An integrator that builds lines for makers of LED light panels and LCD frames needs a floor-standing gantry dispensing machine with its own table. It lays beads of silicone round large flat panels, which people now glue by hand. The integrator fits it to each customer's site, adds fixtures and the fence round the cell, and services it there. Drive parts that wear must therefore be changeable with the gantry left assembled.

One operator loads and runs the machine from its front. The controls must be within reach there, suit people of different height, and never stand in the head's way. The hall is dry, at 15 to 30 °C, but glue drips. The machine works two shifts. About 40 are wanted a year.

The maker is a machine builder with general machining, grinding, welding, sheet-metal and assembly shops. Its suppliers cast, mould, extrude, cut gears, coat, and stock motion, air and electrical parts.

| Need | Target or limit |
|---|---|
| Table | 2,000 x 1,300 mm |
| Glue outline | up to 1,300 x 800 mm |
| Glued face above the table | 15 to 80 mm |
| Fixture and work | 500 N |
| Payload on the head | 2 kg |
| Speed | 500 mm/s level, 200 mm/s vertical |
| Outline of 800 x 600 mm | within 10 s |
| Bead, silicone of 1.5 Pa s | 0.5 mm at 500 mm/s; 1 mm at 150 mm/s |
| Repeatability | ±0.1 mm |
| Floor space, with all that moves in a cycle | 2,400 x 1,700 mm |
| Mass | at most 300 kg |
| Supply | 220 V, 700 W; air at 6 bar |
| Emergency stop, to IEC 60204-1 | drives dead, glue pressure vented, head does not sink |

---

## What the panels ask of the machine

The 800 x 600 outline is 2.8 m long, so at 500 mm/s it takes 5.6 s. Ten seconds leave room for gentle corners, and I limit acceleration to 3 m/s². I estimate 25 kg for the bridge, 5.6 kg for the head and 2 kg of payload.

## What moves, and what moves it

| Choice | Alternative | Why it loses |
|---|---|---|
| Still table, moving bridge | Table moves under a fixed gantry | It sweeps 1,300 + 800 = 2,100 mm; the floor allows 1,700 |
| A motor on each side of the bridge | One side driven | The guide blocks are 130 mm apart and the rails 1,750, so 0.01 mm of play there becomes 0.13 mm at the far end |
| Toothed belts for X and Y | Ball screw, 20 mm diameter, 20 mm lead | It needs 1,500 rpm; over the 1.5 m of X its critical speed is 1.89 x 10⁸ x 17 / 1,500² = 1,430 rpm. It would do for the shorter Y, which then shares no parts with X |
| Aluminium table, 10 mm | Steel, 10 mm | 204 kg instead of 70 kg takes the machine to about 390 kg |

X, Y and Z share one channel section, 96 x 60 with its cover. The two Y modules stand on 100 mm risers, which puts the beam 175 mm above the table. Without them it would clear 75 mm, less than the work's 80.

## Force at each axis

A 20-tooth HTD 5M pulley moves 100 mm per turn. A NEMA 23 closed-loop stepper gives 0.55 N m at 1,200 rpm. Through a 4:1 gearbox that is 0.55 x 4 x 0.95 / 0.0159 m = 131 N.

| Axis | Needed, before friction and rotor inertia | Available at speed |
|---|---|---|
| Y, heavier side | 19.5 kg x 3 = 59 N | 131 N |
| X | 7.6 kg x 3 = 23 N | 131 N |
| Z | 3.4 kg x (9.8 + 3) = 44 N | 150 N |

The heavier Y side carries about half the bridge and over 90% of the head. Size 20 profile rails guide X and Y. Z uses a miniature rail and a 12 x 10 ball screw, which a load can drive backwards, so its motor has a power-off brake.

## Keeping the nozzle still along a 1.75 m beam

Floor and walls of the channel give 1.5 million mm⁴ against sagging. The 75 N head lowers the middle by 75 x 1,750³ / (48 x 69,000 x 1.5 million) = 0.08 mm.

Twist is the greater danger, because the head hangs in front. About 7.5 N m would turn the open channel enough to swing the needle 0.8 mm. A 60 x 60 x 4 tube screwed along the beam's back has some 20 times the channel's torsional stiffness and brings this to about 0.1 mm, most of it in the beam's ends beyond the tube's last screws. The same tube carries the X chain's tray and holds leads.

## When the control fails

Buffers touch 10 mm past the working travel. The heavier side brings about 2.7 J with its rotor. At 150 N/mm, and with the motor pushing at its 287 N peak, a buffer squeezes about 8 mm of the 11 that the guide blocks have.

## Table and cabinet

The frame is 40 x 40 slotted profile on six levelling casters. A welded frame would need straightening and a machined top 2 m long; the profile needs sawing, drilling, tapping and screws, and its slots hold panels, nuts and cable rings. A middle rail halves the table's span. With it, 500 N on one point sags plate and rails by an estimated 0.7 mm; without it, the plate alone would sag 2 mm.

A sheet partition parts the glue bay, behind doors, from the electrics, behind screwed panels. The Y motors hang through wells in the table, so of the motors only the X motor sticks out behind.

## The operator's corner

The start and stop buttons stand at the front left. The touch screen hangs on a jointed arm at the front right. That is 1.6 m from the first stop button, too far to reach, so a second emergency stop button stands beside the column's foot. It sits in the same kind of box, with the spare hole plugged, and its contacts are in series with the first one's. Friction washers hold the arm where it is put, and stop pins at its three pivots keep it away from the head.

## Lines to a moving head

Six lines pass one chain beside the left module, and four of them a second chain on the beam. Motors, switches and the head's solenoid have plugs. Only the needle valve sits at the nozzle; the 3 l glue pot stays in the cabinet, which keeps the head light but makes the glue line long.

## Pieces

| Pieces | Material | Process, and what it asks |
|---|---|---|
| Posts, rails | 6063-T6 | Sawn stock profile; square ends, core holes tapped M8 in all but the side rails |
| Module bases and covers | 6063-T6 | Own extrusions, 4.5 m of base a machine, 180 m a year; one section for all axes |
| Backing tube | 6063-T6 | Sawn, drilled in a jig |
| Carriages, housings, risers, brackets, arm links | 6061-T6 | Milled; seats that must agree are cut in one set-up |
| Table | 6061-T6 | Laser-cut, routed, tapped |
| Spacers of the belt drives | 6061-T6 | Turned |
| Shafts, idler axles | C45 | Turned, bearing seats in one chucking |
| Belt clamps | C45 | Milled; steel, so that the inductive switches see them |
| Doors, outer panels | DC01, 1.2 mm | Laser, doors folded; earth stud welded before powder coat |
| Floor, partition, back plate | DX51D | Laser, partition folded; clinched nuts |
| Chain trays and lugs | 5052-H32 | Laser, mostly folded |

Rails, blocks, screw, belts, motors, chains, valve, screen, air units and all electrics but a small interface board are bought.

## Building and servicing it

1. Slide the nuts into the profiles and bolt the frame round the partition; add floor, casters and wired back plate.
2. Fit the table, panels, doors and both button boxes. Build each belt module with its drive, belt and cover.
3. Dowel the first and last riser of each Y module, which sets the modules parallel.
4. Fit the beam. Slots in its brackets take up a difference in spacing; run it end to end before tightening.
5. Add head, chains and screen arm.

Each Y motor homes on its own switch, and that squares the bridge. The belts are open-ended, and their clamp screws are reached through two holes in the channel's wall. The valve returns onto two dowels after cleaning.

## Check against the brief

| Target | Verdict |
|---|---|
| Table | Met: 2,000 x 1,300 mm |
| Outline | Met: 1,480 x 920 mm |
| Glued face 15 to 80 mm | Met: the needle works from 13 to 91 mm between the switches; the head's housing clears 94 mm |
| 500 N on the table | Met by estimate: about 0.7 mm of sag as a point load |
| Payload 2 kg | Met: 44 N needed, 150 N available |
| Speeds | Met by calculation, as above |
| Outline within 10 s | Met by calculation: 7.4 s, with a stop at each corner, the valve's opening and shutting, and the head's way down and up |
| Bead | To be tested: it needs 0.12 ml/s at most; I estimate 0.15 at 4 bar. Open at sharp corners, as below |
| ±0.1 mm | To be tested: gearbox play of 8 arcmin is 0.04 mm at the belt |
| Floor space | Met with the screen at its stops: about 2,100 x 1,490 mm. Missed with the screen swung out: about 1,800 mm deep straight to the front, about 2,500 mm wide to the right. The arm's new stops must also keep it within 2,400 x 1,700 mm |
| Mass | Met by estimate: 255 kg |
| Two shifts | Not shown: the lives of guides, ball screw, belts and gearboxes have to be worked out from their makers' ratings |
| Hall at 15 to 30 °C | To be tested: the glue's flow at 15 °C, where it is thickest, and the cabinet's heat at 30 °C |
| Air at 6 bar | Met: the glue takes 4 bar, and pot and needle valve are rated 7 bar |
| 220 V, 700 W | To be tested: shaft power is 240 W, but the two supplies are rated 708 W together |
| Emergency stop | To be tested: a safety relay drops drives and brake current, and the pot vents |
| Drive parts changed in place | To be tested for belts, idlers, geared motors and the ball screw; a guide rail still means lifting the bridge. Question to the buyer: may the rails, which guide rather than drive, be an exception? |
| Controls for people of different height | Missed: the screen's middle stays 1,083 mm above the floor and does not tilt. Before release the column must extend upward without turning, and the screen's yoke must tilt, with the arm's stops set anew to keep it off the head. To be worked out are the column's travel and clamp, the yoke's range and friction, the stops' angles at every height and tilt, and the slack in the screen's cable. The model still lacks the extending column, the tilting yoke and the new stops |

Trade-offs, and what they leave open:

- The slots beside the covers are open, so the guides rely on their own seals against drips. The needle's tip works below the slots of beam and head, and about 90 mm to the side of the Y modules' slots; if a trial shows that glue gets in by other ways, the slots need sealing strips.
- The valve only opens and shuts. The bead thickens over the last 42 mm before a sharp corner (0.5² / (2 x 3) m) unless the path is rounded, at full speed to 0.5² / 3 m = 83 mm. For sharper corners a metering valve that follows the speed must replace this one.
- A crash with the motor at peak pull puts about 5 J into a buffer rated 4.5 J. A stronger buffer, which still stops the bridge within the 11 mm, must be chosen before release.
- The X chain bends a 7 mm motor lead to 40 mm, under six diameters, which calls for highly flexible cable. One rated for that radius has yet to be found; failing that, the chain's radius must grow.
- The needle does not reach the rear 279 mm of the table.

design.py (build123d, millimetres) builds the pieces and their assembly, and ends with product, the parts list, where each made piece names the folder of its shop programs. Its other words: bodies: what moves as one, the first standing still; joins: how the copies of a body hold; joints: a tree, each at 0 in the pose drawn; stops: copies that meet at the end of a range; couples: gears, screws, belts and cables; cables: drawn only; order: each copy with the way it comes from, and how far; show: about six seconds of the product at work; carries: the load of its use; yearly: how many are made in a year; spec: the ratings, loads, sizes and flows of such a product; drives: what moves each axis; tools: tool points with their payload. Part 1 of 5:

FILE: design.py
"""Three-axis gantry glue dispenser on a 2000 x 1300 table."""
import functools
import math
from contextlib import contextmanager

from build123d import *


# Cabinet
WIDTH, DEPTH, TABLE_T = 2000, 1300, 10
PROFILE, PROFILE_R, CORE = 40, 2, 6.8  # slotted profile 40 x 40, slot 8, core for M8
SLOT, LIP, SLOT_INSIDE, SLOT_DEPTH, SLOT_FLOOR, VOID = 8.2, 4.5, 20, 12.2, 12, 6.4
CASTER_H, CASTER_PLATE, CASTER_PLATE_T, CASTER_BOLT = 80, 100, 15, 75
CASTER_TURNS = (-58, -52, -38, 45, 90, 135)
POST_L = 585
LONG_RAIL_L, SIDE_RAIL_L, OPENING_H = WIDTH - 2 * PROFILE, DEPTH - 2 * PROFILE, POST_L - 2 * PROFILE
FRAME_Z = CASTER_H + CASTER_PLATE_T
FRAME_TOP, MID_Z = FRAME_Z + POST_L, FRAME_Z + POST_L / 2
TABLE_Z = FRAME_TOP + TABLE_T
POST_X, ROWS_Y = (WIDTH - PROFILE) / 2, (PROFILE / 2, DEPTH / 2, DEPTH - PROFILE / 2)
CORE_SEAT, CORNER_HOLE, CORNER_T = 13, 24, 6  # seat of a core screw; hole and leg of a corner bracket
TABLE_PITCH_X, TABLE_PITCH_Y = POST_X / 4, (DEPTH - PROFILE) / 8
SHEET, PANEL_GAP, PANEL_EDGE, PANEL_R = 1.2, 1, 10, 2
BAY_W, SIDE_BAY_W = (LONG_RAIL_L - PROFILE) / 2, (SIDE_RAIL_L - PROFILE) / 2
BAY_X, SIDE_BAY_Y = (BAY_W + PROFILE) / 2, (SIDE_BAY_W + PROFILE) / 2
DOOR_GAP, DOOR_SPLIT, DOOR_RIM, DOOR_RELIEF = 2, 3, 15, 3
DOOR_W, DOOR_H = (BAY_W - DOOR_SPLIT) / 2 - DOOR_GAP, OPENING_H - 2 * DOOR_GAP
HINGE_Z, HINGE_W, HINGE_H, HINGE_T, HINGE_HOLE, HINGE_PITCH = 190, 60, 40, 5, 20, 20
PULL_X, PULL_W, PULL_H, PULL_CUT_W, PULL_CUT_H = 416, 48, 108, 40, 98  # the pull's middle, from the hinge post
CATCH_X = 440  # one catch at the top and one at the bottom of each door
FAN_AT, FAN, FAN_PITCH, VENT_W, VENT_PITCH = (100, 70), 120, 105, 5, 9  # in the side panels
GROMMET_AT, GROMMET = (-170, 150), 50
INLET_AT, INLET_CUT, OUTLET_AT, AIR_INLET_AT, AIR_INLET = (-380, -170), (27.5, 47.5), (200, 120), (-400, 200), 14  # in the rear panels
FLOOR_INSET, POT_AT, POT_BOLTS, POT_FOOT_T = 10, (-230, 170), 192, 5
PANEL_EARTH_X, PANEL_EARTH_Y, DOOR_EARTH = {"front": 400, "inlet": -400, "rear": -300, "side": 120}, 180, (45, 0)
TABLE_EARTH, FLOOR_EARTH, FRAME_EARTH_Y = (-904, 94), (880, 500), 480
RING_W, RING_H, RING_T, RING_L, RING_AT = 34, 40, 2, 12, 13  # cable rings: window, wall, width, and distance from their screw
SIDE_RINGS, MIDDLE_RINGS, FRONT_RINGS, MAINS_RINGS = (300, 480, 800, 980), (-780, -520, -260), (-700, -350), (780, 1020)  # along the rails

# The partition parts the glue bay behind the doors from the electrics behind the screwed panels, and carries the middle post.
# Seen from the glue bay, from its middle; x runs toward the doors
PARTITION_LAP, PARTITION_FLANGE, PARTITION_SCREWS = 5, 33, (-225, -75, 75, 225)
PARTITION_GROMMET, PARTITION_EARTH, PARTITION_RINGS, PARTITION_RING_Y = (60, 170), (150, 110), (-450, -200, 170, 420), 225
AIR_UNITS, AIR_Y, AIR_SCREW, AIR_PORT = {"Shut-off valve": 285, "Regulator": 375, "Glue regulator": 465, "Dump valve": 555}, 90, 30, (20, 24)  # in at -x, out at +x

# The module section that X, Y and Z share; x runs along it, y across, z from its back to its cover
MODULE_W, MODULE_H, FLOOR_T, WALL_T, WALL_H, GROOVE_Z = 96, 60, 10, 4, 54.5, 34
LEDGE_Y, LEDGE_Z = 39.5, (37.5, 44.5)  # takes the caps' upper screws
CAP_T, CAP_SCREW_Y, CAP_SCREW_Z = 8, 43, (6.5, 41)
COVER_W, COVER_T, COVER_R, COVER_SCREW_Y = 72, 2.5, 2, 21
COVER_H, COVER_END, COVER_PLAY, RIB_T, RIB_H, RIB_Y = 6.5, 0.2, 0.1, 3, 10, 14  # inside it: two lips, and a pair of deep ribs
RIB_WAY, RIB_WAY_Z, GLIDE = 16, 45.5, (40, 14, 1)  # the carriage's groove for the ribs, and its pads under them
SHOULDER_Y, SHOULDER_W, SHOULDER_H = -26, 3, 2.5  # datum edge of the rail
LAND_L, LAND_IN, LAND_NECK, LAND_OUT, LAND_Z, LAND_UNDER, NECK_UNDER = 100, 37.5, 43, 52, 63, 55.5, 46
LAND_HOLE_X, LAND_HOLE_Y = 34, 46
DOWEL, LARGE_DOWEL, STOP_PIN = (4, 12), (5, 16), (6, 40)  # diameter and length
TIGHT, LOOSE, PRESSED = -0.01, 0.02, -0.02  # their reamed holes; nothing but its fit holds a stop pin

# Inside a belt module
RAIL_W, RAIL_H, RAIL_PITCH, RAIL_SINK = 20, 17.5, 60, 8.5  # profile rail size 20
GUIDE_L, GUIDE_W, GUIDE_H, GUIDE_HOLES = 77.5, 44, 30, (36, 32)
RAIL_Y, GUIDE_X = SHOULDER_Y + RAIL_W / 2, 65
CARRIAGE_L, CARRIAGE_W, CARRIAGE_Z, CARRIAGE_T = 180, 77, FLOOR_T + GUIDE_H, 12
BELT_PITCH, BELT_W, BELT_Y, BELT_Z, TEETH = 5, 20, 25, 24, 20  # HTD 5M
PITCH_R = BELT_PITCH * TEETH / (2 * math.pi)
PULLEY_R, BELT_BACK_R, TOOTH_H, TOOTH_W = PITCH_R - 0.57, PITCH_R + 1.17, 2.1, 3
PULLEY_L, PULLEY_FLANGE, HUB_L = 25, 36, 8
PULLEY_Z = BELT_Z - PULLEY_L / 2
ANCHOR_L, ANCHOR_BACK, ANCHOR_Z, ANCHOR_SCREW = 50, -5, (12, 43), (17, 0)
CLAMP_T, CLAMP_SCREW, CLAMP_ACCESS = 6, (8, 38.5), 7.5
IDLER_X, IDLER_BEARING_W, IDLER_BEARINGS_Z, AXLE_D, AXLE_COLLAR = 30, 6, (PULLEY_Z, 28), 10, 13.5  # bearings 6900
IDLER_SPACER, AXLE_SEAT, AXLE_SHORT = (13, 10.2, IDLER_BEARINGS_Z[1] - IDLER_BEARINGS_Z[0] - IDLER_BEARING_W), AXLE_D - 0.01, 0.2  # the axle slides in, and its screw clamps the inner rings
STOP_T, STOP_W, STOP_H, STOP_Y, STOP_SCREW = 12, 29, 42, -11, 8.5
BUFFER_D, BUFFER_L, BUFFER_Z = 12, 25, 46  # on the carriage's ends; 8 of squeeze take 2.7 J and the drive's push, and the guide blocks have 11
OVERRUN, SWITCH_TRIP = 10, 2  # past the working travel: where a buffer touches, and where a switch trips
SWITCH_Y, SWITCH_LEAD, SMALL_BUSH, LARGE_BUSH = 21.5, 52, 14, 16  # the bushes pass the leads with their plugs on
HOUSING_W, HOUSING_L, HOUSING_H, HOUSING_FLANGE, HOUSING_SCREW, TENSION = 58, 88, 28, 10, (36.5, 14), 2.5  # it slides so far each way
BEARING_D, BEARING_W, SHAFT_D, SPACER_L, SPIGOT_H = 28, 8, 12, 8, 2  # bearings 6001
SPIGOT_D, SPIGOT_LEAD, HOUSING_BORE, END_PLAY, PULLEY_SEAT = BEARING_D - 0.06, 0.3, BEARING_D - 4, 0.1, SHAFT_D - 0.02
SPACER_D, INNER_SPACER = BEARING_D - 0.2, (16, 12.2, SPACER_L)  # a matched pair of spacers, between the outer and between the inner rings
MOUNT_H, MOUNT_BORE, MOUNT_WINDOW = 42, 22, (19, 12)
MOTOR_W, MOTOR_L, MOTOR_PITCH, MOTOR_PILOT, MOTOR_SHAFT, ENCODER_L = 56.4, 56, 47.14, 38.1, 8, 20  # NEMA 23
GEAR_RATIO, GEAR_D, GEAR_L, CARRIER_Z = 4, 52, 45, -30
MOTOR_TAIL, SOCKET_D, SOCKET_H, PLUG_H, PLUG_REACH = GEAR_L + MOTOR_L + ENCODER_L, 16, 5, 18, 32
COUPLING_D, COUPLING_L, COUPLING_Z, COLLAR_D, COLLAR_H, SHAFT_END_Z = 25, 30, -63, 16, 3, -46
CLAMP_ARM = 0.32  # a coupling's screws lie so many diameters off its axis
DRAW_X, DRAW_T, DRAW_W, DRAW_H, DRAW_SCREW = 54, 12, 40, 12, 11
BEARINGS_Z = (SPIGOT_H - HOUSING_H, SPIGOT_H - HOUSING_H + BEARING_W + SPACER_L)

# Y axis
Y_X, Y_START, Y_BASE_L, Y_DRIVE_X = 875, 120, 1170, 1107.5
Y_TRAVEL, Y_POSE = (125, 1045), 960  # of the carriage's middle, along the base; its buffers meet the end caps
RISER_W, RISER_H, RISER_T, RISER_WEB, RISER_FOOT, RISER_HEAD, RISER_SCREW, RISER_R = 100, 100, 20, 45, 22, 16, 38.5, 5.5
RISERS_Y = [DEPTH / 2 + 340 * k for k in (-1.5, -0.5, 0.5, 1.5)]
DOWELLED_RISERS, RISER_DOWEL_DEPTH = RISERS_Y[::3], 9  # the first and the last set each module parallel
Y_Z = TABLE_Z + RISER_H
MOTOR_WELL = (66, 72)  # the Y motors dip through the table
BRIDGE_PLATE_L, BRIDGE_PLATE_T = 120, 12
KNEE_W, KNEE_L, KNEE_H, KNEE_T, KNEE_SCREW, KNEE_FOOT, KNEE_ROWS, KNEE_DOWEL = 50, 60, 94, 12, 14, (28, 48), (10, 38), (38, 20)

# X axis
X_START, X_BASE_L, X_DRIVE_X = -919, 1930, 1870
X_TRAVEL, X_POSE = (-740 - X_START, 740 - X_START), 680
BRIDGE_Y = Y_START + Y_POSE - LAND_L / 2  # front of the beam
BEAM_BACK, BEAM_FOOT = BRIDGE_Y + MODULE_H, Y_Z + LAND_Z + BRIDGE_PLATE_T
BEAM_Z = BEAM_FOOT + MODULE_W / 2
STIFFENER_L, STIFFENER_W = 1440, 8  # on edge between the X cover's ribs
STIFFENER_SCREWS = [125 * (k - 5.5) for k in range(12)]
TUBE, TUBE_WALL, TUBE_ACCESS = 60, 4, 10  # behind the beam: it takes the head's twist, carries the X tray and holds the bridge's leads
TUBE_SCREWS, BRIDGE_BOX_X = [(260 * k, y) for k in range(-3, 4) for y in (2, 36)], -690
PLUG_BOX, PLUG_BOX_SCREW, PLUG_BOX_FOOT, PORTS, SWITCH_PLUG_L = (72, 24, 18), 42, 4, (-27, -9, 9, 27), 32  # for M8 plugs, on bridge and head

# Z axis; its x runs downward
HEAD_X, Z_TOP, Z_BASE_L = X_START + X_POSE, 1068, 276
Z_BACK = BEAM_BACK - LAND_Z
Z_POSE, Z_UP, Z_DOWN = 109.5, 15, 85
SLIDE_W, SLIDE_L, SLIDE_T, SLIDE_CHAMFER, SLIDE_ROW, SLIDE_FOOT_HOLE = 105, 193, 10, 7, 21.5, (17, 41)
VALVE_ROWS, VALVE_HOLE_Y, VALVE_W = [86.5 + 17 * k for k in range(4)], 19, 24
HOLDER_T, HOLDER_W, HOLDER_L, HOLDER_EAR, HOLDER_SCREWS = 6, 30, 68, (48, 12), (20, 45)
HOLDER_DOWELS = (0, 34)  # bring the needle back to its place after cleaning
NEEDLE = 78  # from the holder's screws to the needle's tip
# Inside the Z module
MINI_W, MINI_H, MINI_PITCH, MINI_SINK, MINI_RAIL = 15, 10, 40, 4.5, (54, 254)  # miniature profile rail size 15
MINI_GUIDE_L, MINI_GUIDE_W, MINI_GUIDE_H, MINI_HOLES, MINI_SEAT = 42.1, 32, 16, (20, 25), 10
MINI_Y = SHOULDER_Y + MINI_W / 2
Z_CARRIAGE, Z_PLATE_Z, Z_PAD_Y = (-34.5, 51.5), (46, 52.5), (-35, -1.5)
Z_GUIDES = (Z_CARRIAGE[0] + 21.5, Z_CARRIAGE[1] - 21.5)
SCREW_Y, SCREW_Z, SCREW_D, LEAD = 17, 31.5, 12, 10
NUT_D, NUT_L, NUT_FLANGE, NUT_PCD, BOSS_L, BOSS_W, BOSS_Z = 24, 40, 10, 32, 20, 37, 16
Z_MOTOR_X, Z_MOTOR_W, Z_MOTOR_PITCH, Z_MOTOR_PILOT, Z_MOTOR_PLATE_T, Z_MOTOR_PLATE_TOP, Z_MOTOR_L = 42, 42, 31, 22, 8, 52, 78  # NEMA 17
THRUST_X, THRUST_D, THRUST_W, THRUST_WALL, THRUST_BLOCK_W, THRUST_TOP = 86, 22, 7, 3, 36, 45  # angular contact bearings 708
RETAINER_T, RETAINER_H, RETAINER_HOLE, RETAINER_SCREW, THRUST_SCREW, Z_FOOT_SCREW = 3, 26, 17, 14, 14, 9
NUT_SPACER, BEARING_NUT_H, RING_PROUD = (11.5, 8.1, RETAINER_T + 1), 6.5, 0.2  # the outer rings stand proud, so that the retainer clamps them
Z_COUPLING_X, Z_COUPLING_D, Z_COUPLING_L = 52, 19, 22
TAIL_X, TAIL_T, TAIL_D, TAIL_W = 266, 10, 19, 6  # bearing 626
Z_BLOCK_Y, Z_BUFFER, Z_BUFFER_D, Z_BUFFER_L = SHOULDER_Y, (-18, 38), 10, (10, 20)  # motor plate and tail block lie against the rail's shoulder
Z_SWITCHES, Z_SWITCH_Y, Z_LEAD_HOLE = (71, 235), -39.5, (-28, 25)  # the switches see the guide blocks' steel

# Drag chains: height, width, pitch, bend radius
X_CHAIN, Y_CHAIN = (20, 46, 25, 40), (25, 56, 35, 71)
TRAY_T, TRAY_PLAY, CHAIN_END_L, CHAIN_SCREW, CHAIN_FLOOR, CHAIN_TAIL = 2, 0.5, 40, 10, 4, 5
X_TRAY, X_TRAY_H, X_TRAY_HOLDS, X_CHAIN_START, X_CHAIN_LINKS, X_BEND = (-806, 824), 20, (-690, -230, 230, 690), -740, 29, 376
Y_TRAY, Y_TRAY_H, Y_TRAY_HOLDS, Y_CHAIN_START, Y_CHAIN_LINKS, Y_BEND = (180, 1300), 28, (320, 680, 1040), 265, 10, 1240
X_CHAIN_Y, X_TRAY_Z = BEAM_BACK + X_CHAIN[1] / 2 + TRAY_PLAY + TRAY_T, BEAM_Z + MODULE_W / 2
Y_CHAIN_X = -960
TRAY_ARM_W, TRAY_ARM_T, TRAY_ARM_SCREWS = 20, 8, (14, 36)  # carries the Y tray
LUG_T, LUG_W, LUG_TOP, LUG_FOOT, LUG_SCREWS = 4, 70, 1073, 985, [(x, y) for x in (20, 70) for y in (2, 26)]  # carries the X chain's end
SOLENOID_AT, SOLENOID_SCREW, SOLENOID_T, X_END_X, Y_END_Y = (-22, 1010), 8, 22, 20, BEAM_BACK + CHAIN_END_L / 2
HEAD_BOX_AT = (25, 61)  # under the lug's shelf

# Button box, screen and arm
BOX_AT, BOX_W, BOX_L, BOX_BASE, BOX_H, BOX_SCREW, BOX_LID_SCREW, BUTTON_Y = (-894, 59), 68, 113, 38, 58, (20, 42), (27, 49), 22
BOX_WALL, BOX_SKIRT, BOX_ARCH_D, BOX_ARCH_Z = 2.5, (70, 6), 30, 30
FOOT_W, FOOT_L, FOOT_T, FOOT_SCREW_Y, COLUMN_AT, COLUMN_D, COLUMN_L, COLUMN_THREAD = 50, 110, 15, 56, (975, 86), 40, 300, 18
CRANK_L, CRANK_T, CRANK_BOSS, CRANK_ANGLE, COLUMN_KEY, KEY_ANGLE = 45, 15, 66, 30, 15, 120  # carries the arm; a second screw keys each end of the column
SHOULDER_M, SHOULDER_EYE, SHOULDER_SLEEVE_D, SHOULDER_WASHER_T, LARGE_WASHER_T = 12, 28, 20, 2.5, 3
ARM_L, FOREARM_L, LINK_H, LINK_EYE, LINK_W, LINK_R, WASHER_T, SLEEVE_D, SLEEVE_L = 220, 150, 30, 22, 14, 6.5, 1.6, 15, 10.4
ARM_ANGLE, FOREARM_ANGLE, SCREEN_YAW = 222, 150, -35
SHOULDER_RANGE, ELBOW_RANGE, WRIST_RANGE = [0, 90], [0, 176], [-15, 15]  # a stop pin at each pivot keeps the screen out of the head's way
STOP_R, WRIST_STOP_R, STOP_SLOT, NOSE_W, ELBOW_PIN_IN = 25, 14, STOP_PIN[0] + 0.2, 8, 16
PIVOT_SPRING, SHOULDER_SPRING = (16, 8.2, 0.9, 1.05), (25, 12.2, 0.9, 1.25)  # disc springs: outside, bore, thickness, fitted height (free: 1.25 and 1.6)
SCREEN_W, SCREEN_H, BEZEL_T, SCREEN_T, SCREEN_BACK, VESA = 260, 190, 8, 32, (220, 150), 75
YOKE_T, YOKE_W, YOKE_R, YOKE_TAB, YOKE_ROOT, YOKE_REACH = 4, 96, 5, 44, 9, 24

# Back plate and what it carries, seen from the front panel
BACK_W, BACK_H, BACK_T, BACK_SCREW_Z = 1000, 430, 2, 185
DRIVERS_AT, DRIVER_SCREW = [(-380 + 60 * k, 110) for k in range(4)], 56
CONTROLLER_AT, CONTROLLER_SCREW = (-20, 110), (86, 40)
BOARD_AT, BOARD_W, BOARD_H, BOARD_T, BOARD_SCREW, STANDOFF = (190, 110), 130, 80, 1.6, (60, 35), 10
MOTOR_SUPPLY_AT, MOTOR_SUPPLY_SCREW = (-310, -110), (75, 25)
LOGIC_SUPPLY_AT, LOGIC_SUPPLY_SCREW = (-80, -110), (52.5, 38.5)
DIN_AT, DIN_L, DIN_SCREW = (140, -110), 200, 90
FILTER_AT, FILTER_SCREW = (290, -110), 42
BACK_RINGS = (-430, -150, 40, 300)
EARTH_BAR_AT, EARTH_BAR_H, EARTH_BAR_SCREW, EARTH_WAYS = (390, -70), 8, 63, [7 * (k - 7.5) for k in range(16)]

# Loose on the table
COIL_Y, COIL_D, COIL_TUBE, COIL_TURNS, COIL_TILT = 900, 300, 8, 4, 9
PAN_AT, PAN_W, PAN_L, PAN_H, PAN_LIP = (-630, 760), 130, 270, 35, 20

CLEAR = {3: 3.4, 4: 4.5, 5: 5.5, 6: 6.6, 8: 9}
PITCH = {3: 0.5, 4: 0.7, 5: 0.8, 6: 1, 8: 1.25, 12: 1.75}
TAP_DRILL = {3: 2.5, 4: 3.3, 5: 4.2, 6: 5, 8: 6.8, 12: 10.2}
CLINCH = {3: (4.2, 6.3, 1.5), 4: (5.4, 7.9, 2), 5: (6.4, 8.7, 2)}  # self-clinching nuts: hole, body, height
COUNTERBORE = {3: (6.2, 3.5), 4: (7.5, 4.4), 5: (9.5, 5.5), 6: (11, 6.5), 8: (14, 8.5)}
LEAD_IN, SEAT_FIT = 0.5, 0.01  # seats of inner rings are m5
UP, DOWN, RIGHT, LEFT, BACK, FRONT = (0, 0, 1), (0, 0, -1), (1, 0, 0), (-1, 0, 0), (0, 1, 0), (0, -1, 0)
BOTH = (-1, 1)
CUT = Mode.SUBTRACT


# Features that the pieces share. Each works on the part that is being built.
def at(point, way=UP, along=None):
    return Plane(origin=point, z_dir=way, x_dir=along).location


def spots(points, way=UP, along=None):
    return [at(p, way, along) for p in points]


def four(x, y, z=0, about=(0, 0)):
    return [(about[0] + i * x, about[1] + j * y, z) for i in BOTH for j in BOTH]


def span(size, middle=0):
    return middle - size / 2, middle + size / 2


def slab(x, y, z, mode=Mode.ADD):
    with Locations((min(x), min(y), min(z))):
        Box(abs(x[1] - x[0]), abs(y[1] - y[0]), abs(z[1] - z[0]), align=Align.MIN, mode=mode)


def pegs(points, way, d, length, mode=Mode.ADD):
    with Locations(*spots(points, way)):
        Cylinder(d / 2, length, align=(Align.CENTER, Align.CENTER, Align.MIN), mode=mode)


def rod(d, z, mode=Mode.ADD):
    pegs([(0, 0, min(z))], UP, d, abs(z[1] - z[0]), mode)


def drill(points, way, d, depth):
    """Holes into the face that looks along way."""
    pegs(points, -Vector(way), d, depth, CUT)


def bevel(points, way, d, size=LEAD_IN):
    with Locations(*spots(points, way)):
        Cone(d / 2, d / 2 + size, size, align=(Align.CENTER, Align.CENTER, Align.MAX), mode=CUT)


def bore(points, way, d, depth):
    drill(points, way, d, depth)
    bevel(points, way, d)


def tap(points, way, m, depth, blind=False):
    drill(points, way, m, depth)
    if blind:
        drill(points, way, TAP_DRILL[m], depth + 3 * PITCH[m])


def blind_seat(points, way, d, depth):
    """A dowel's hole, which ends in the drill's point."""
    drill(points, way, d, depth)
    with Locations(*spots([Vector(p) - Vector(way) * depth for p in points], -Vector(way))):
        Cone(d / 2, 0, 0.3 * d, align=(Align.CENTER, Align.CENTER, Align.MIN), mode=CUT)


def counterbore(points, way, m, depth, sunk=None):
    drill(points, way, CLEAR[m], depth)
    drill(points, way, COUNTERBORE[m][0], sunk or COUNTERBORE[m][1])


def countersink(points, way, m, depth):
    drill(points, way, CLEAR[m], depth)
    bevel(points, way, CLEAR[m], (2.24 * m - CLEAR[m]) / 2)


def prism(plane, points, length, mode=Mode.ADD, both=False):
    with BuildSketch(plane) as outline:
        Polygon(*points, align=None)
    extrude(outline.sketch, amount=length, dir=plane.z_dir, both=both, mode=mode)


def plate(w, h, r, z, middle=(0, 0), mode=Mode.ADD):
    with BuildSketch(Plane.XY.offset(min(z))) as outline:
        with Locations(middle):
            RectangleRounded(w, h, r)
    extrude(outline.sketch, amount=abs(z[1] - z[0]), mode=mode)


def slots(places, length, d, depth):
    with BuildSketch(*[Plane(p) for p in places]) as outline:
        SlotCenterToCenter(length, d)
    extrude(outline.sketch, amount=-depth, mode=CUT)


def folded_edge(plane, width, height, t):
    """A flange on a sheet's edge. The plane's origin lies on the sheet's outer face; x points off the edge, y along the flange."""
    with BuildSketch(plane) as section:
        with Locations((-2 * t, height)):
            RectangleRounded(8 * t, 2 * height, 2 * t)
            RectangleRounded(6 * t, 2 * (height - t), t, mode=CUT)
        Rectangle(2 * t, height, align=Align.MIN, mode=Mode.INTERSECT)
    extrude(section.sketch, amount=width / 2, both=True)


def turned(points):
    """A body of revolution about z, from (radius, z) corners."""
    with BuildSketch(Plane.XZ) as outline:
        Polygon(*points, align=None)
    revolve(outline.sketch, Axis.Z)


def hexagon(flats, z, mode=Mode.ADD):
    with BuildSketch(Plane.XY.offset(min(z))) as outline:
        RegularPolygon(flats / 2, 6, major_radius=False)
    extrude(outline.sketch, amount=abs(z[1] - z[0]), mode=mode)


def polar(length, angle, start=(0, 0)):
    return start[0] + length * math.cos(math.radians(angle)), start[1] + length * math.sin(math.radians(angle))


def row(start, end, pitch):
    """As many evenly spaced places as fit between start and end."""
    count = int((end - start - 14) // pitch) + 1
    return [(start + end) / 2 + pitch * (k - (count - 1) / 2) for k in range(count)]


# ---- Cabinet ----
@functools.cache
def frame_section():
    h, neck, inside, floor = PROFILE / 2, SLOT / 2, SLOT_INSIDE / 2, PROFILE / 2 - SLOT_DEPTH
    half = [(neck, h), (neck, h - LIP), (inside, h - LIP), (inside, floor + inside - SLOT_FLOOR / 2), (SLOT_FLOOR / 2, floor)]
    with BuildSketch() as section:
        RectangleRounded(PROFILE, PROFILE, PROFILE_R)
        with PolarLocations(0, 4):
            Polygon(*[(-x, y) for x, y in half], *half[::-1], align=None, mode=CUT)
        with GridLocations(PROFILE - inside, PROFILE - inside, 2, 2):
            Rectangle(VOID, VOID, mode=CUT)
        Circle(CORE / 2, mode=CUT)
    return section.sketch


def frame_member(length, thread=0):
    extrude(Plane.YZ * frame_section(), amount=length / 2, both=True)
    for s in BOTH if thread else ():
        tap([(s * length / 2, 0, 0)], (s, 0, 0), 8, thread)


def make_corner_post():
    with BuildPart() as post:
        frame_member(POST_L, PROFILE / 2)
        counterbore([(s * (POST_L - PROFILE) / 2, 0, PROFILE / 2) for s in BOTH], UP, 8, PROFILE, CORE_SEAT)
    return post.part


def make_mid_post():
    with BuildPart() as post:
        frame_member(OPENING_H, 24)
    return post.part


def make_long_rail():
    with BuildPart() as rail:
        frame_member(LONG_RAIL_L, 24)
        drill([(0, 0, PROFILE / 2)], UP, CLEAR[8], PROFILE)
    return rail.part


def make_side_rail():
    with BuildPart() as rail:
        frame_member(SIDE_RAIL_L)
        drill([(0, 0, PROFILE / 2)], UP, CLEAR[8], PROFILE)
    return rail.part


CASTER_BOLTS = [(PROFILE / 2, PROFILE / 2), (CASTER_BOLT, PROFILE / 2), (PROFILE / 2, CASTER_BOLT)]


def make_caster_plate():
    with BuildPart() as foot:
        slab((0, CASTER_PLATE), (0, CASTER_PLATE), (0, CASTER_PLATE_T))
        countersink([(x, y, 0) for x, y in CASTER_BOLTS], DOWN, 8, CASTER_PLATE_T)
        tap([(CASTER_PLATE / 2, CASTER_PLATE / 2, 0)], DOWN, 12, CASTER_PLATE_T)
    return foot.part


POSTS = [(x, y) for x in (-POST_X, 0, POST_X) for y in ROWS_Y]
FOOT_BOLTS = [(POST_X, ROWS_Y[0]), (POST_X, FOOT_SCREW_Y)]
TABLE_ROW_SCREWS = [(s * k * TABLE_PITCH_X, y) for y in ROWS_Y for s in BOTH for k in (1, 2, 3)]
TABLE_SIDE_SCREWS = [(x, DEPTH / 2 + s * k * TABLE_PITCH_Y) for x in (-POST_X, POST_X) for s in BOTH for k in (1, 2, 3)]
RISER_BOLTS = [(i * Y_X + j * RISER_SCREW, y) for i in BOTH for j in BOTH for y in RISERS_Y]
BOX_BOLTS = [(s * BOX_SCREW[0], s * BOX_SCREW[1] * 0.75) for s in BOTH]


def make_table():
    top = lambda points: [(x, y, TABLE_T) for x, y in points]
    with BuildPart() as table:
        slab(span(WIDTH), (0, DEPTH), (0, TABLE_T))
        countersink(top(TABLE_ROW_SCREWS + TABLE_SIDE_SCREWS), UP, 6, TABLE_T)
        countersink(top(p for p in POSTS if p not in FOOT_BOLTS), UP, 8, TABLE_T)
        drill(top(FOOT_BOLTS), UP, CLEAR[8], TABLE_T)
        tap(top(RISER_BOLTS), UP, 6, TABLE_T)
        tap(top((s * BOX_AT[0] + x, BOX_AT[1] + y) for s in BOTH for x, y in BOX_BOLTS), UP, 4, TABLE_T)
        tap(top([TABLE_EARTH]), UP, 4, TABLE_T)  # under the button box
        drill(top((s * BOX_AT[0], BOX_AT[1]) for s in BOTH), UP, LARGE_BUSH, TABLE_T)  # the buttons' cables
        drill(top((s * Y_X, y) for s in BOTH for y in DOWELLED_RISERS), UP, LARGE_DOWEL[0] + LOOSE, TABLE_T)
        for s in BOTH:
            plate(*MOTOR_WELL, 6, (0, TABLE_T), (s * Y_X - BELT_Y, Y_START + Y_DRIVE_X), CUT)
    return table.part


def panel_screws(width, shares, sides=False):
    x, y = width / 2 - PANEL_EDGE, OPENING_H / 2 - PANEL_EDGE
    return [(k * x, s * y) for s in BOTH for k in shares] + [(s * x, 0) for s in BOTH if sides]


FRONT_SCREWS = panel_screws(BAY_W, (-1, -0.5, 0, 0.5, 1), sides=True)
REAR_SCREWS, SIDE_SCREWS = panel_screws(BAY_W, (-1, 0, 1)), panel_screws(SIDE_BAY_W, (-0.75, 0.75))


def panel(width, screws):
    plate(width - 2 * PANEL_GAP, OPENING_H - 2 * PANEL_GAP, PANEL_R, (0, SHEET))
    drill([(x, y, SHEET) for x, y in screws], UP, CLEAR[4], SHEET)


def vent(middle):
    for y in (VENT_PITCH * k for k in range(-5, 6)):
        slots([Pos(middle[0], middle[1] + y, SHEET)], round(2 * math.sqrt((FAN / 2 - VENT_W) ** 2 - y * y)), VENT_W, SHEET)


def make_front_panel():
    with BuildPart() as sheet:
        panel(BAY_W, FRONT_SCREWS)
    return sheet.part


def make_rear_panel():
    with BuildPart() as sheet:
        panel(BAY_W, REAR_SCREWS)
        drill([(*AIR_INLET_AT, SHEET)], UP, AIR_INLET + 0.5, SHEET)
    return sheet.part


def make_inlet_panel():
    with BuildPart() as sheet:
        panel(BAY_W, REAR_SCREWS)
        plate(*INLET_CUT, 1, (0, SHEET), INLET_AT, CUT)  # IEC 60320 C14 inlet
        vent(OUTLET_AT)  # the fan's air leaves here
    return sheet.part


def make_side_panel():
    with BuildPart() as sheet:
        panel(SIDE_BAY_W, SIDE_SCREWS)
    return sheet.part


def make_vent_panel():
    with BuildPart() as sheet:
        panel(SIDE_BAY_W, SIDE_SCREWS)
        drill([(*GROMMET_AT, SHEET)], UP, GROMMET, SHEET)
        drill(four(FAN_PITCH / 2, FAN_PITCH / 2, SHEET, FAN_AT), UP, CLEAR[4], SHEET)
        vent(FAN_AT)
    return sheet.part


FLOOR_ROW_SCREWS = [(s * x, y) for s in BOTH for x in (250, 700) for y in ROWS_Y[::2]]
FLOOR_SIDE_SCREWS = [(x, DEPTH / 2 + s * 250) for x in (-POST_X, 0, POST_X) for s in BOTH]
POT_SCREWS = [polar(POT_BOLTS / 2, a, POT_AT) for a in (90, 210, 330)]
FLOOR_NUTS = {4: [FLOOR_EARTH], 5: POT_SCREWS}
CASTERS = [(-WIDTH / 2, 0, 0), (-PROFILE / 2, 0, 0), (WIDTH / 2, 0, 90), (WIDTH / 2, DEPTH, 180), (-PROFILE / 2, DEPTH, 270), (-WIDTH / 2, DEPTH, 270)]
CASTER_AXES = [polar(CASTER_PLATE / math.sqrt(2), turn + 45, (x, y)) for x, y, turn in CASTERS]


def make_floor():
    with BuildPart() as sheet:
        plate(WIDTH - 2 * FLOOR_INSET, DEPTH - 2 * FLOOR_INSET, PANEL_R, (0, SHEET), (0, DEPTH / 2))
        for middle in CASTER_AXES:
            plate(CASTER_PLATE + 4, CASTER_PLATE + 4, PANEL_R, (0, SHEET), middle, CUT)
        drill([(x, y, SHEET) for x, y in FLOOR_ROW_SCREWS + FLOOR_SIDE_SCREWS], UP, CLEAR[5], SHEET)
        drill([(x, DEPTH / 2, SHEET) for x in (-POST_X, 0, POST_X)], UP, 15, SHEET)
        for m, points in FLOOR_NUTS.items():
            drill([(x, y, SHEET) for x, y in points], UP, CLINCH[m][0], SHEET)
    return sheet.part


PARTITION_FOLD, PARTITION_BAND = SIDE_RAIL_L / 2 - 2 * SHEET, OPENING_H - 2 * PANEL_GAP
PARTITION_HOLES = [(x, y, 0) for x in (0, ROWS_Y[1] - ROWS_Y[2]) for y in PARTITION_SCREWS]
FLANGE_HOLES = [(SIDE_RAIL_L / 2 - SHEET, y, -SHEET - PROFILE / 2) for y in PARTITION_SCREWS]
AIR_HOLES = [(x + s * AIR_SCREW, AIR_Y, 0) for x in AIR_UNITS.values() for s in BOTH]
PARTITION_NUTS = [*AIR_HOLES, *[(x, PARTITION_RING_Y, 0) for x in PARTITION_RINGS], (*PARTITION_EARTH, 0)]


def make_partition():
    """Its face in the glue bay is z = 0. It lies on the middle and rear posts, and its flange on the back of the front post."""
    sheet_z, top = (-SHEET, 0), POST_L / 2 - PANEL_GAP
    with BuildPart() as sheet:
        slab(span(SIDE_RAIL_L - 2 * PARTITION_LAP), (-OPENING_H / 2 - PARTITION_LAP, top), sheet_z)
        slab((PARTITION_LAP - DEPTH / 2, PARTITION_FOLD), span(PARTITION_BAND), sheet_z)
        slab(span(PROFILE + 2 * PANEL_GAP), (PARTITION_BAND / 2, top), sheet_z, CUT)  # for the table's middle rail
        folded_edge(Plane((PARTITION_FOLD, 0, 0), RIGHT, BACK), PARTITION_BAND, PARTITION_FLANGE, SHEET)
        drill(PARTITION_HOLES, UP, CLEAR[5], SHEET)
        drill(FLANGE_HOLES, LEFT, CLEAR[5], SHEET)
        drill(PARTITION_NUTS, UP, CLINCH[4][0], SHEET)
        drill([(*PARTITION_GROMMET, 0)], UP, GROMMET, SHEET)
    return sheet.part


DOOR_HOLES = [(HINGE_HOLE, s * HINGE_Z + k * HINGE_PITCH / 2) for s in BOTH for k in BOTH]


def make_door():
    """A shallow pan, face down; x runs from the hinge post."""
    middle = (DOOR_GAP + DOOR_W / 2, 0)
    with BuildPart() as door:
        slab(span(DOOR_W, middle[0]), span(DOOR_H), (0, DOOR_RIM))
        fillet(door.faces().sort_by(Axis.Z)[0].edges(), 2 * SHEET)
        with BuildPart(mode=CUT) as hollow:
            slab(span(DOOR_W - 2 * SHEET, middle[0]), span(DOOR_H - 2 * SHEET), (SHEET, DOOR_RIM))
            fillet(hollow.faces().sort_by(Axis.Z)[0].edges(), SHEET)
        with Locations(*four(DOOR_W / 2, DOOR_H / 2, 0, middle)):  # corner reliefs
            Box(2 * DOOR_RELIEF, 2 * DOOR_RELIEF, 2 * DOOR_RIM, mode=CUT)
        drill([(x, y, SHEET) for x, y in DOOR_HOLES], UP, CLEAR[5], SHEET)
        plate(PULL_CUT_W, PULL_CUT_H, PANEL_R, (0, SHEET), (PULL_X, 0), CUT)
    return door.part


BACK_HOLES = {
    "plate": four(POST_X / 2, BACK_SCREW_Z),
    "motor supply": four(*MOTOR_SUPPLY_SCREW, 0, MOTOR_SUPPLY_AT),
    "logic supply": four(*LOGIC_SUPPLY_SCREW, 0, LOGIC_SUPPLY_AT),
    "board": four(*BOARD_SCREW, 0, BOARD_AT),
    "drivers": [(x, y + s * DRIVER_SCREW, 0) for x, y in DRIVERS_AT for s in BOTH],
    "controller": four(*CONTROLLER_SCREW, 0, CONTROLLER_AT),
    "rail": [(DIN_AT[0] + s * DIN_SCREW, DIN_AT[1], 0) for s in BOTH],
    "filter": [(FILTER_AT[0], FILTER_AT[1] + s * FILTER_SCREW, 0) for s in BOTH],
    "rings": [(x, 0, 0) for x in BACK_RINGS],
    "earth": [(FILTER_AT[0], FILTER_AT[1] - 80, 0)],
    "earth bar": [(EARTH_BAR_AT[0] + s * EARTH_BAR_SCREW, EARTH_BAR_AT[1], 0) for s in BOTH],
}
BACK_NUTS = {3: BACK_HOLES["board"], 4: [p for key in ("drivers", "controller", "rail", "filter", "rings", "earth", "earth bar") for p in BACK_HOLES[key]]}


def make_back_plate():
    with BuildPart() as sheet:
        plate(BACK_W, BACK_H, 5, (-BACK_T, 0))
        for key, m in (("plate", 5), ("motor supply", 4), ("logic supply", 3)):
            drill(BACK_HOLES[key], UP, CLEAR[m], BACK_T)
        for m, points in BACK_NUTS.items():
            drill(points, UP, CLINCH[m][0], BACK_T)
    return sheet.part


def make_interface_board():
    with BuildPart() as board:
        slab(span(BOARD_W), span(BOARD_H), (0, BOARD_T))
        drill(four(*BOARD_SCREW, BOARD_T), UP, 3.2, BOARD_T)
    return board.part


# ---- Modules ----
@functools.cache
def base_section():
    out, inner = MODULE_W / 2, MODULE_W / 2 - WALL_T
    side = [(out, 0), (out, GROOVE_Z), (out - 0.8, GROOVE_Z), (out - 0.8, GROOVE_Z + 1.5), (out, GROOVE_Z + 1.5), (out, WALL_H - 3), (out - 2, WALL_H), (inner, WALL_H),
            (inner, LEDGE_Z[1] + 0.5), (LEDGE_Y, LEDGE_Z[1]), (LEDGE_Y, LEDGE_Z[0]), (inner, LEDGE_Z[0] - 0.5), (inner, FLOOR_T)]
    shoulder = [(SHOULDER_Y, FLOOR_T), (SHOULDER_Y, FLOOR_T + SHOULDER_H), (SHOULDER_Y - SHOULDER_W, FLOOR_T + SHOULDER_H), (SHOULDER_Y - SHOULDER_W, FLOOR_T)]
    with BuildSketch() as section:
        Polygon(*side, *shoulder, *[(-y, z) for y, z in side[::-1]], align=None)
    return section.sketch


def cap_screws(x):
    return [(x, s * CAP_SCREW_Y, z) for s in BOTH for z in CAP_SCREW_Z]


def channel(length):
    extrude(Plane.YZ * base_section(), amount=length)
    tap(cap_screws(0), LEFT, 4, 14, blind=True)
    tap(cap_screws(length), RIGHT, 4, 14, blind=True)


def buffer_faces(travel):
    """Where the buffers' tips are when they touch."""
    return [x + s * (OVERRUN + CARRIAGE_L / 2 + BUFFER_L) for x, s in zip(travel, BOTH)]


def rail_ends(travel):
    return [x - s for x, s in zip(buffer_faces(travel), BOTH)]


def switches_x(travel):
    return [x + s * (SWITCH_TRIP + ANCHOR_L / 2) for x, s in zip(travel, BOTH)]


def bushes_x(travel):
    return [x - s * SWITCH_LEAD for x, s in zip(switches_x(travel), BOTH)]


X_STOPS = [x + s * STOP_T / 2 for x, s in zip(buffer_faces(X_TRAVEL), BOTH)]


def belt_channel(length, travel, drive_x, pose):
    channel(length)
    tap([(x, RAIL_Y, 0) for x in row(*rail_ends(travel), RAIL_PITCH)], DOWN, 5, FLOOR_T)
    tap([(IDLER_X, BELT_Y, 0)], DOWN, 6, FLOOR_T)
    counterbore([(x, SWITCH_Y, 0) for x in switches_x(travel)], DOWN, 3, FLOOR_T)
    drill([(x, SWITCH_Y, 0) for x in bushes_x(travel)], DOWN, SMALL_BUSH, FLOOR_T)
    slots([Pos(drive_x, BELT_Y, FLOOR_T)], 2 * TENSION, PULLEY_FLANGE + 1, FLOOR_T)
    tap(four(*HOUSING_SCREW, 0, (drive_x, BELT_Y)), DOWN, 5, FLOOR_T)
    tap([(drive_x + DRAW_X, BELT_Y + s * DRAW_SCREW, 0) for s in BOTH], DOWN, 5, FLOOR_T)
    # The way to the belt clamp's screws: a belt is changed with the carriage and its load in place
    drill([(pose + s * CLAMP_SCREW[0], MODULE_W / 2, CLAMP_SCREW[1]) for s in BOTH], BACK, CLAMP_ACCESS, MODULE_W / 2 - LEDGE_Y)


def make_y_base():
    with BuildPart() as base:
        belt_channel(Y_BASE_L, Y_TRAVEL, Y_DRIVE_X, Y_POSE)
        tap([(y - Y_START, s * RISER_SCREW, 0) for y in RISERS_Y for s in BOTH], DOWN, 6, FLOOR_T)
        drill([(y - Y_START, 0, 0) for y in DOWELLED_RISERS], DOWN, LARGE_DOWEL[0] + LOOSE, FLOOR_T)
        tap([(y - Y_START, v, 0) for y in Y_TRAY_HOLDS for v in TRAY_ARM_SCREWS], DOWN, 5, FLOOR_T)
    return base.part


def make_x_base():
    with BuildPart() as base:
        belt_channel(X_BASE_L, X_TRAVEL, X_DRIVE_X, X_POSE)
        tap([(x, STOP_Y + s * STOP_SCREW, 0) for x in X_STOPS for s in BOTH], DOWN, 5, FLOOR_T)
        tap([(i * Y_X + j * KNEE_SCREW - X_START, y, 0) for i in BOTH for j in BOTH for y in KNEE_ROWS], DOWN, 6, FLOOR_T)
        tap([(x - X_START, y, 0) for x, y in TUBE_SCREWS], DOWN, 5, FLOOR_T)
    return base.part


TUBE_Y = (MODULE_W - TUBE) / 2


def make_backing_tube():
    """Lies as on the X base's back, with x from the table's middle."""
    top, chain = MODULE_W / 2, BEAM_BACK - X_CHAIN_Y
    with BuildPart() as tube:
        slab(X_TRAY, span(TUBE, TUBE_Y), (-TUBE, 0))
        slab(X_TRAY, span(TUBE - 2 * TUBE_WALL, TUBE_Y), (TUBE_WALL - TUBE, -TUBE_WALL), CUT)
        drill([(x, y, 0) for x, y in TUBE_SCREWS], UP, CLEAR[5], TUBE_WALL)
        drill([(x, y, -TUBE) for x, y in TUBE_SCREWS], DOWN, TUBE_ACCESS, TUBE_WALL)
        drill([(X_START + x, SWITCH_Y, 0) for x in switches_x(X_TRAVEL)], UP, COUNTERBORE[3][0], TUBE)  # the way to the switches' screws
        drill([(X_START + x, SWITCH_Y, 0) for x in bushes_x(X_TRAVEL)], UP, SMALL_BUSH, TUBE_WALL)
        tap([(x, top, chain) for x in X_TRAY_HOLDS] + [(X_CHAIN_START + CHAIN_SCREW, top, chain + s * CHAIN_SCREW) for s in BOTH], BACK, 4, TUBE_WALL)
        tap([(BRIDGE_BOX_X + s * PLUG_BOX_SCREW, TUBE_Y, -TUBE) for s in BOTH], DOWN, 3, TUBE_WALL)
    return tube.part


Z_MOUNT = (Z_TOP - BEAM_Z, 0)
Z_FEET = {"motor": [(Z_MOTOR_X + Z_MOTOR_PLATE_T / 2, SCREW_Y + s * Z_FOOT_SCREW) for s in BOTH],
          "thrust": [(THRUST_X + THRUST_W + 2, SCREW_Y + s * THRUST_SCREW) for s in BOTH],
          "tail": [(TAIL_X + TAIL_T / 2, y) for y in (MINI_Y, SCREW_Y + THRUST_SCREW)]}
THRUST_DOWEL = (Z_FEET["thrust"][0][0], SCREW_Y)


def make_z_base():
    with BuildPart() as base:
        channel(Z_BASE_L)
        tap([(x, MINI_Y, 0) for x in row(*MINI_RAIL, MINI_PITCH)], DOWN, 3, FLOOR_T)
        counterbore(four(LAND_HOLE_Y, LAND_HOLE_X, FLOOR_T, Z_MOUNT), UP, 5, FLOOR_T)
        drill([(Z_MOUNT[0] + s * LAND_HOLE_Y, 0, 0) for s in BOTH] + [(*THRUST_DOWEL, 0)], DOWN, DOWEL[0] + LOOSE, FLOOR_T)
        counterbore([(x, y, 0) for feet in Z_FEET.values() for x, y in feet], DOWN, 4, FLOOR_T)
        counterbore([(x, Z_SWITCH_Y, 0) for x in Z_SWITCHES], DOWN, 3, FLOOR_T)
        tap([(x, y, 0) for x, y in LUG_SCREWS], DOWN, 5, FLOOR_T)
    return base.part


RIB_Z, RIBS_W = MODULE_H - COVER_T - RIB_H, STIFFENER_W + 2 * (COVER_PLAY + RIB_T)


@functools.cache
def cover_section():
    upward = (Align.CENTER, Align.MIN)
    with BuildSketch() as section:
        with Locations((0, MODULE_H - COVER_H)):
            Rectangle(COVER_W, COVER_H, align=upward)
        fillet(section.vertices().group_by(Axis.Y)[-1], COVER_R)
        with Locations((0, MODULE_H - COVER_H)):
            Rectangle(COVER_W - 2 * RIB_T, COVER_H - COVER_T, align=upward, mode=CUT)
        with Locations((RIB_Y, RIB_Z)):
            Rectangle(RIBS_W, RIB_H, align=upward)
            Rectangle(RIBS_W - 2 * RIB_T, RIB_H, align=upward, mode=CUT)
    return section.sketch


def cover_screws(length):
    return [(x, s * COVER_SCREW_Y, MODULE_H) for x in (-CAP_T / 2, length + CAP_T / 2) for s in BOTH]


def cover(length):
    extrude(Plane.YZ.offset(-CAP_T) * cover_section(), amount=length + 2 * CAP_T)
    for x in ((-CAP_T, COVER_END), (length - COVER_END, length + CAP_T)):  # its ends lie on the caps
        slab(x, span(COVER_W), (0, MODULE_H - COVER_T), CUT)
    drill(cover_screws(length), UP, CLEAR[3], COVER_T)


def make_y_cover():
    with BuildPart() as lid:
        cover(Y_BASE_L)
    return lid.part


def make_x_cover():
    with BuildPart() as lid:
        cover(X_BASE_L)
        countersink([(x - X_START, RIB_Y, MODULE_H) for x in STIFFENER_SCREWS], UP, 3, COVER_T)
    return lid.part


def make_z_cover():
    with BuildPart() as lid:
        cover(Z_BASE_L)
        slab((0, Z_BASE_L), span(COVER_W), (0, MODULE_H - COVER_H), CUT)  # so short, it needs no deep ribs
    return lid.part


def make_cover_stiffener():
    with BuildPart() as bar:
        slab(span(STIFFENER_L), span(STIFFENER_W), (-RIB_H, 0))
        tap([(x, 0, 0) for x in STIFFENER_SCREWS], UP, 3, RIB_H)
    return bar.part


def cap():
    """Lies flat, outer face up; y runs from the module's back to its cover."""
    out, top = MODULE_W / 2, MODULE_H - COVER_T
    side = [(out, 0), (out, WALL_H - 3), (out - 2, WALL_H), (COVER_W / 2, top)]
    prism(Plane.XY, side + [(-x, y) for x, y in side[::-1]], CAP_T)
    counterbore([(y, z, CAP_T) for _, y, z in cap_screws(0)], UP, 4, CAP_T)
    tap([(s * COVER_SCREW_Y, top, CAP_T / 2) for s in BOTH], BACK, 3, 6.5, blind=True)


def make_end_cap():
    with BuildPart() as end:
        cap()
    return end.part

def make_top_cap():
    with BuildPart() as end:
        cap()
        plate(Z_MOTOR_W + 0.6, Z_MOTOR_W + 0.6, 3.5, (0, CAP_T), (-SCREW_Y, SCREW_Z), CUT)
        drill([(-Z_LEAD_HOLE[0], Z_LEAD_HOLE[1], CAP_T)], UP, LARGE_BUSH, CAP_T)  # the switches' leads
    return end.part


def lands(x, under):
    """The two lands that rise through the slots beside the cover."""
    for s in BOTH:
        slab(x, (s * LAND_IN, s * LAND_NECK), (under, LAND_Z))
        slab(x, (s * LAND_IN, s * LAND_OUT), (LAND_UNDER, LAND_Z))


GUIDE_SCREWS = [p for s in BOTH for p in four(GUIDE_HOLES[0] / 2, GUIDE_HOLES[1] / 2, CARRIAGE_Z + CARRIAGE_T, (s * GUIDE_X, RAIL_Y))]
ANCHOR_SCREWS = [(s * ANCHOR_SCREW[0], ANCHOR_SCREW[1]) for s in BOTH]


def make_carriage():
    top = CARRIAGE_Z + CARRIAGE_T
    with BuildPart() as carriage:
        slab(span(CARRIAGE_L), span(CARRIAGE_W), (CARRIAGE_Z, top))
        lands(span(LAND_L), NECK_UNDER)
        fillet([e for e in carriage.edges().filter_by(Axis.Z) if abs(abs(e.center().X) - LAND_L / 2) + abs(abs(e.center().Y) - CARRIAGE_W / 2) < 0.01], 3.2)
        slab(span(ANCHOR_L + 0.2), span(CARRIAGE_W), (CARRIAGE_Z, ANCHOR_Z[1]), CUT)
        slab(span(CARRIAGE_L), span(RIB_WAY, RIB_Y), (RIB_WAY_Z, top), CUT)
        for s in BOTH:
            tap([(s * CARRIAGE_L / 2, RAIL_Y, BUFFER_Z)], (s, 0, 0), 4, 8, blind=True)
        counterbore(GUIDE_SCREWS + [(x, y, top) for x, y in ANCHOR_SCREWS], UP, 5, CARRIAGE_T)
        tap(four(LAND_HOLE_X, LAND_HOLE_Y, LAND_Z), UP, 5, LAND_Z - LAND_UNDER)
        drill([(0, s * LAND_HOLE_Y, LAND_Z) for s in BOTH], UP, DOWEL[0] + TIGHT, LAND_Z - LAND_UNDER)
    return carriage.part


CLAMP_FACE = BELT_Y - PULLEY_R


def make_belt_anchor():
    with BuildPart() as anchor:
        slab(span(ANCHOR_L), (ANCHOR_BACK, CLAMP_FACE), ANCHOR_Z)
        slab(span(ANCHOR_L), (BELT_Y - BELT_BACK_R, CLAMP_FACE), (ANCHOR_Z[0], BELT_Z + BELT_W / 2 + 0.5), CUT)
        tap([(x, y, ANCHOR_Z[1]) for x, y in ANCHOR_SCREWS], UP, 5, 10, blind=True)
        tap([(s * CLAMP_SCREW[0], CLAMP_FACE, CLAMP_SCREW[1]) for s in BOTH], BACK, 4, CLAMP_FACE - ANCHOR_BACK)
    return anchor.part


def make_belt_clamp():
    """Its grooves take five teeth of each end of the belt; the proximity switches see its back. Lies grooves up."""
    with BuildPart() as clamp:
        slab(span(ANCHOR_L), ANCHOR_Z, (-CLAMP_T, 0))
        with BuildSketch(Plane.XZ.offset(-ANCHOR_Z[1])):
            with GridLocations(BELT_PITCH, 0, ANCHOR_L // BELT_PITCH + 1, 1):
                SlotOverall(2 * TOOTH_H, TOOTH_W, rotation=90)
        extrude(amount=ANCHOR_Z[1] - ANCHOR_Z[0], mode=CUT)
        drill([(s * CLAMP_SCREW[0], CLAMP_SCREW[1], 0) for s in BOTH], UP, CLEAR[4], CLAMP_T)
    return clamp.part


def make_stop_block():
    with BuildPart() as block:
        slab(span(STOP_T), span(STOP_W), (0, STOP_H))
        counterbore([(0, s * STOP_SCREW, STOP_H) for s in BOTH], UP, 5, STOP_H)
    return block.part


def make_bearing_housing():
    with BuildPart() as housing:
        plate(HOUSING_L, HOUSING_W, 3, (-HOUSING_FLANGE, 0))
        slab(span(HOUSING_W), span(HOUSING_W), (-HOUSING_H, 0))
        bore([(0, 0, -HOUSING_H)], DOWN, BEARING_D, HOUSING_H + BEARINGS_Z[1] + BEARING_W + END_PLAY)
        drill([(0, 0, 0)], UP, HOUSING_BORE, HOUSING_H)
        slots([Pos(p) for p in four(*HOUSING_SCREW)], 2 * TENSION, CLEAR[5], HOUSING_FLANGE)
        slots([Pos(switches_x(Y_TRAVEL)[1] - Y_DRIVE_X, SWITCH_Y - BELT_Y)], 2 * TENSION, COUNTERBORE[3][0], HOUSING_FLANGE)  # the way to the far Y switch's screw
        counterbore(four(MOTOR_PITCH / 2, MOTOR_PITCH / 2), UP, 4, HOUSING_H)
        tap([(HOUSING_L / 2, 0, -HOUSING_FLANGE / 2)], RIGHT, 5, 14, blind=True)
    return housing.part


def make_motor_mount():
    with BuildPart() as mount:
        slab(span(HOUSING_W), span(HOUSING_W), (-MOUNT_H, 0))
        chamfer(mount.edges().filter_by(Axis.Z), 2)
        turned([(0, 0), (SPIGOT_D / 2, 0), (SPIGOT_D / 2, SPIGOT_H - SPIGOT_LEAD), (SPIGOT_D / 2 - SPIGOT_LEAD, SPIGOT_H), (0, SPIGOT_H)])
        bore([(0, 0, -MOUNT_H)], DOWN, MOTOR_PILOT + 0.1, MOUNT_H - 4)
        drill([(0, 0, SPIGOT_H)], UP, MOUNT_BORE, MOUNT_H)
        slots([at((CLAMP_ARM * COUPLING_D, -HOUSING_W / 2, HOUSING_H + COUPLING_Z + COUPLING_L / 2), FRONT, UP)], *MOUNT_WINDOW, HOUSING_W / 2)  # the way to the coupling's screws
        tap(four(MOTOR_PITCH / 2, MOTOR_PITCH / 2), UP, 4, 10, blind=True)
        tap(four(MOTOR_PITCH / 2, MOTOR_PITCH / 2, -MOUNT_H), DOWN, 4, 10, blind=True)
    return mount.part


CIRCLIP_Z, CIRCLIP_GROOVE, FLAT = BEARINGS_Z[1] + BEARING_W, (11.5, 1.1), 0.5  # groove to DIN 471
SHAFT_TOP, COLLAR_Z = PULLEY_Z + PULLEY_L, (BEARINGS_Z[0] - COLLAR_H, BEARINGS_Z[0])


def make_pulley_shaft():
    r, seat, end = PULLEY_SEAT / 2, (SHAFT_D + SEAT_FIT) / 2, MOTOR_SHAFT / 2
    with BuildPart() as shaft:
        turned([(0, SHAFT_END_Z), (end - LEAD_IN, SHAFT_END_Z), (end, SHAFT_END_Z + LEAD_IN), (end, COLLAR_Z[0]), (COLLAR_D / 2, COLLAR_Z[0]), (COLLAR_D / 2, COLLAR_Z[1]), (seat, COLLAR_Z[1]),
                (seat, CIRCLIP_Z), (CIRCLIP_GROOVE[0] / 2, CIRCLIP_Z), (CIRCLIP_GROOVE[0] / 2, CIRCLIP_Z + CIRCLIP_GROOVE[1]), (r, CIRCLIP_Z + CIRCLIP_GROOVE[1]), (r, SHAFT_TOP - LEAD_IN), (r - LEAD_IN, SHAFT_TOP), (0, SHAFT_TOP)])
        slab((SHAFT_D / 2 - FLAT, SHAFT_D), span(SHAFT_D), (PULLEY_Z - HUB_L, PULLEY_Z), CUT)
    return shaft.part


def sleeve(outside, inside, length):
    with BuildPart() as ring:
        rod(outside, (0, length))
        rod(inside, (0, length), CUT)
    return ring.part


def make_bearing_spacer():
    return sleeve(SPACER_D, HOUSING_BORE, SPACER_L)


def make_inner_spacer():
    return sleeve(*INNER_SPACER)


def make_idler_spacer():
    return sleeve(*IDLER_SPACER)


IDLER_TOP = IDLER_BEARINGS_Z[1] + IDLER_BEARING_W
AXLE_L = IDLER_TOP - AXLE_SHORT - FLOOR_T


def make_idler_axle():
    r, collar = AXLE_SEAT / 2, PULLEY_Z - FLOOR_T
    with BuildPart() as axle:
        turned([(CLEAR[6] / 2, 0), (AXLE_COLLAR / 2, 0), (AXLE_COLLAR / 2, collar), (r, collar), (r, AXLE_L - LEAD_IN), (r - LEAD_IN, AXLE_L), (CLEAR[6] / 2, AXLE_L)])
    return axle.part


def make_draw_block():
    with BuildPart() as block:
        slab(span(DRAW_T), span(DRAW_W), (-DRAW_H, 0))
        drill([(0, s * DRAW_SCREW, 0) for s in BOTH], UP, CLEAR[5], DRAW_H)
        drill([(DRAW_T / 2, 0, -HOUSING_FLANGE / 2)], RIGHT, CLEAR[5], DRAW_T)
    return block.part


def make_riser():
    """Lies flat; y is its height."""
    with BuildPart() as riser:
        with BuildSketch() as outline:
            Rectangle(RISER_W, RISER_H, align=(Align.CENTER, Align.MIN))
            with Locations(*[(s * (RISER_W + RISER_WEB) / 2, (RISER_H + RISER_FOOT - RISER_HEAD) / 2) for s in BOTH]):
                RectangleRounded(RISER_W, RISER_H - RISER_FOOT - RISER_HEAD, RISER_R, mode=CUT)
        extrude(amount=RISER_T / 2, both=True)
        drill([(s * RISER_SCREW, 0, 0) for s in BOTH], FRONT, CLEAR[6], RISER_FOOT)
        drill([(s * RISER_SCREW, RISER_H, 0) for s in BOTH], BACK, CLEAR[6], RISER_HEAD)
        for y, way in ((0, FRONT), (RISER_H, BACK)):
            blind_seat([(0, y, 0)], way, LARGE_DOWEL[0] + TIGHT, RISER_DOWEL_DEPTH)
    return riser.part


KNEE_X = MODULE_H - LAND_L / 2
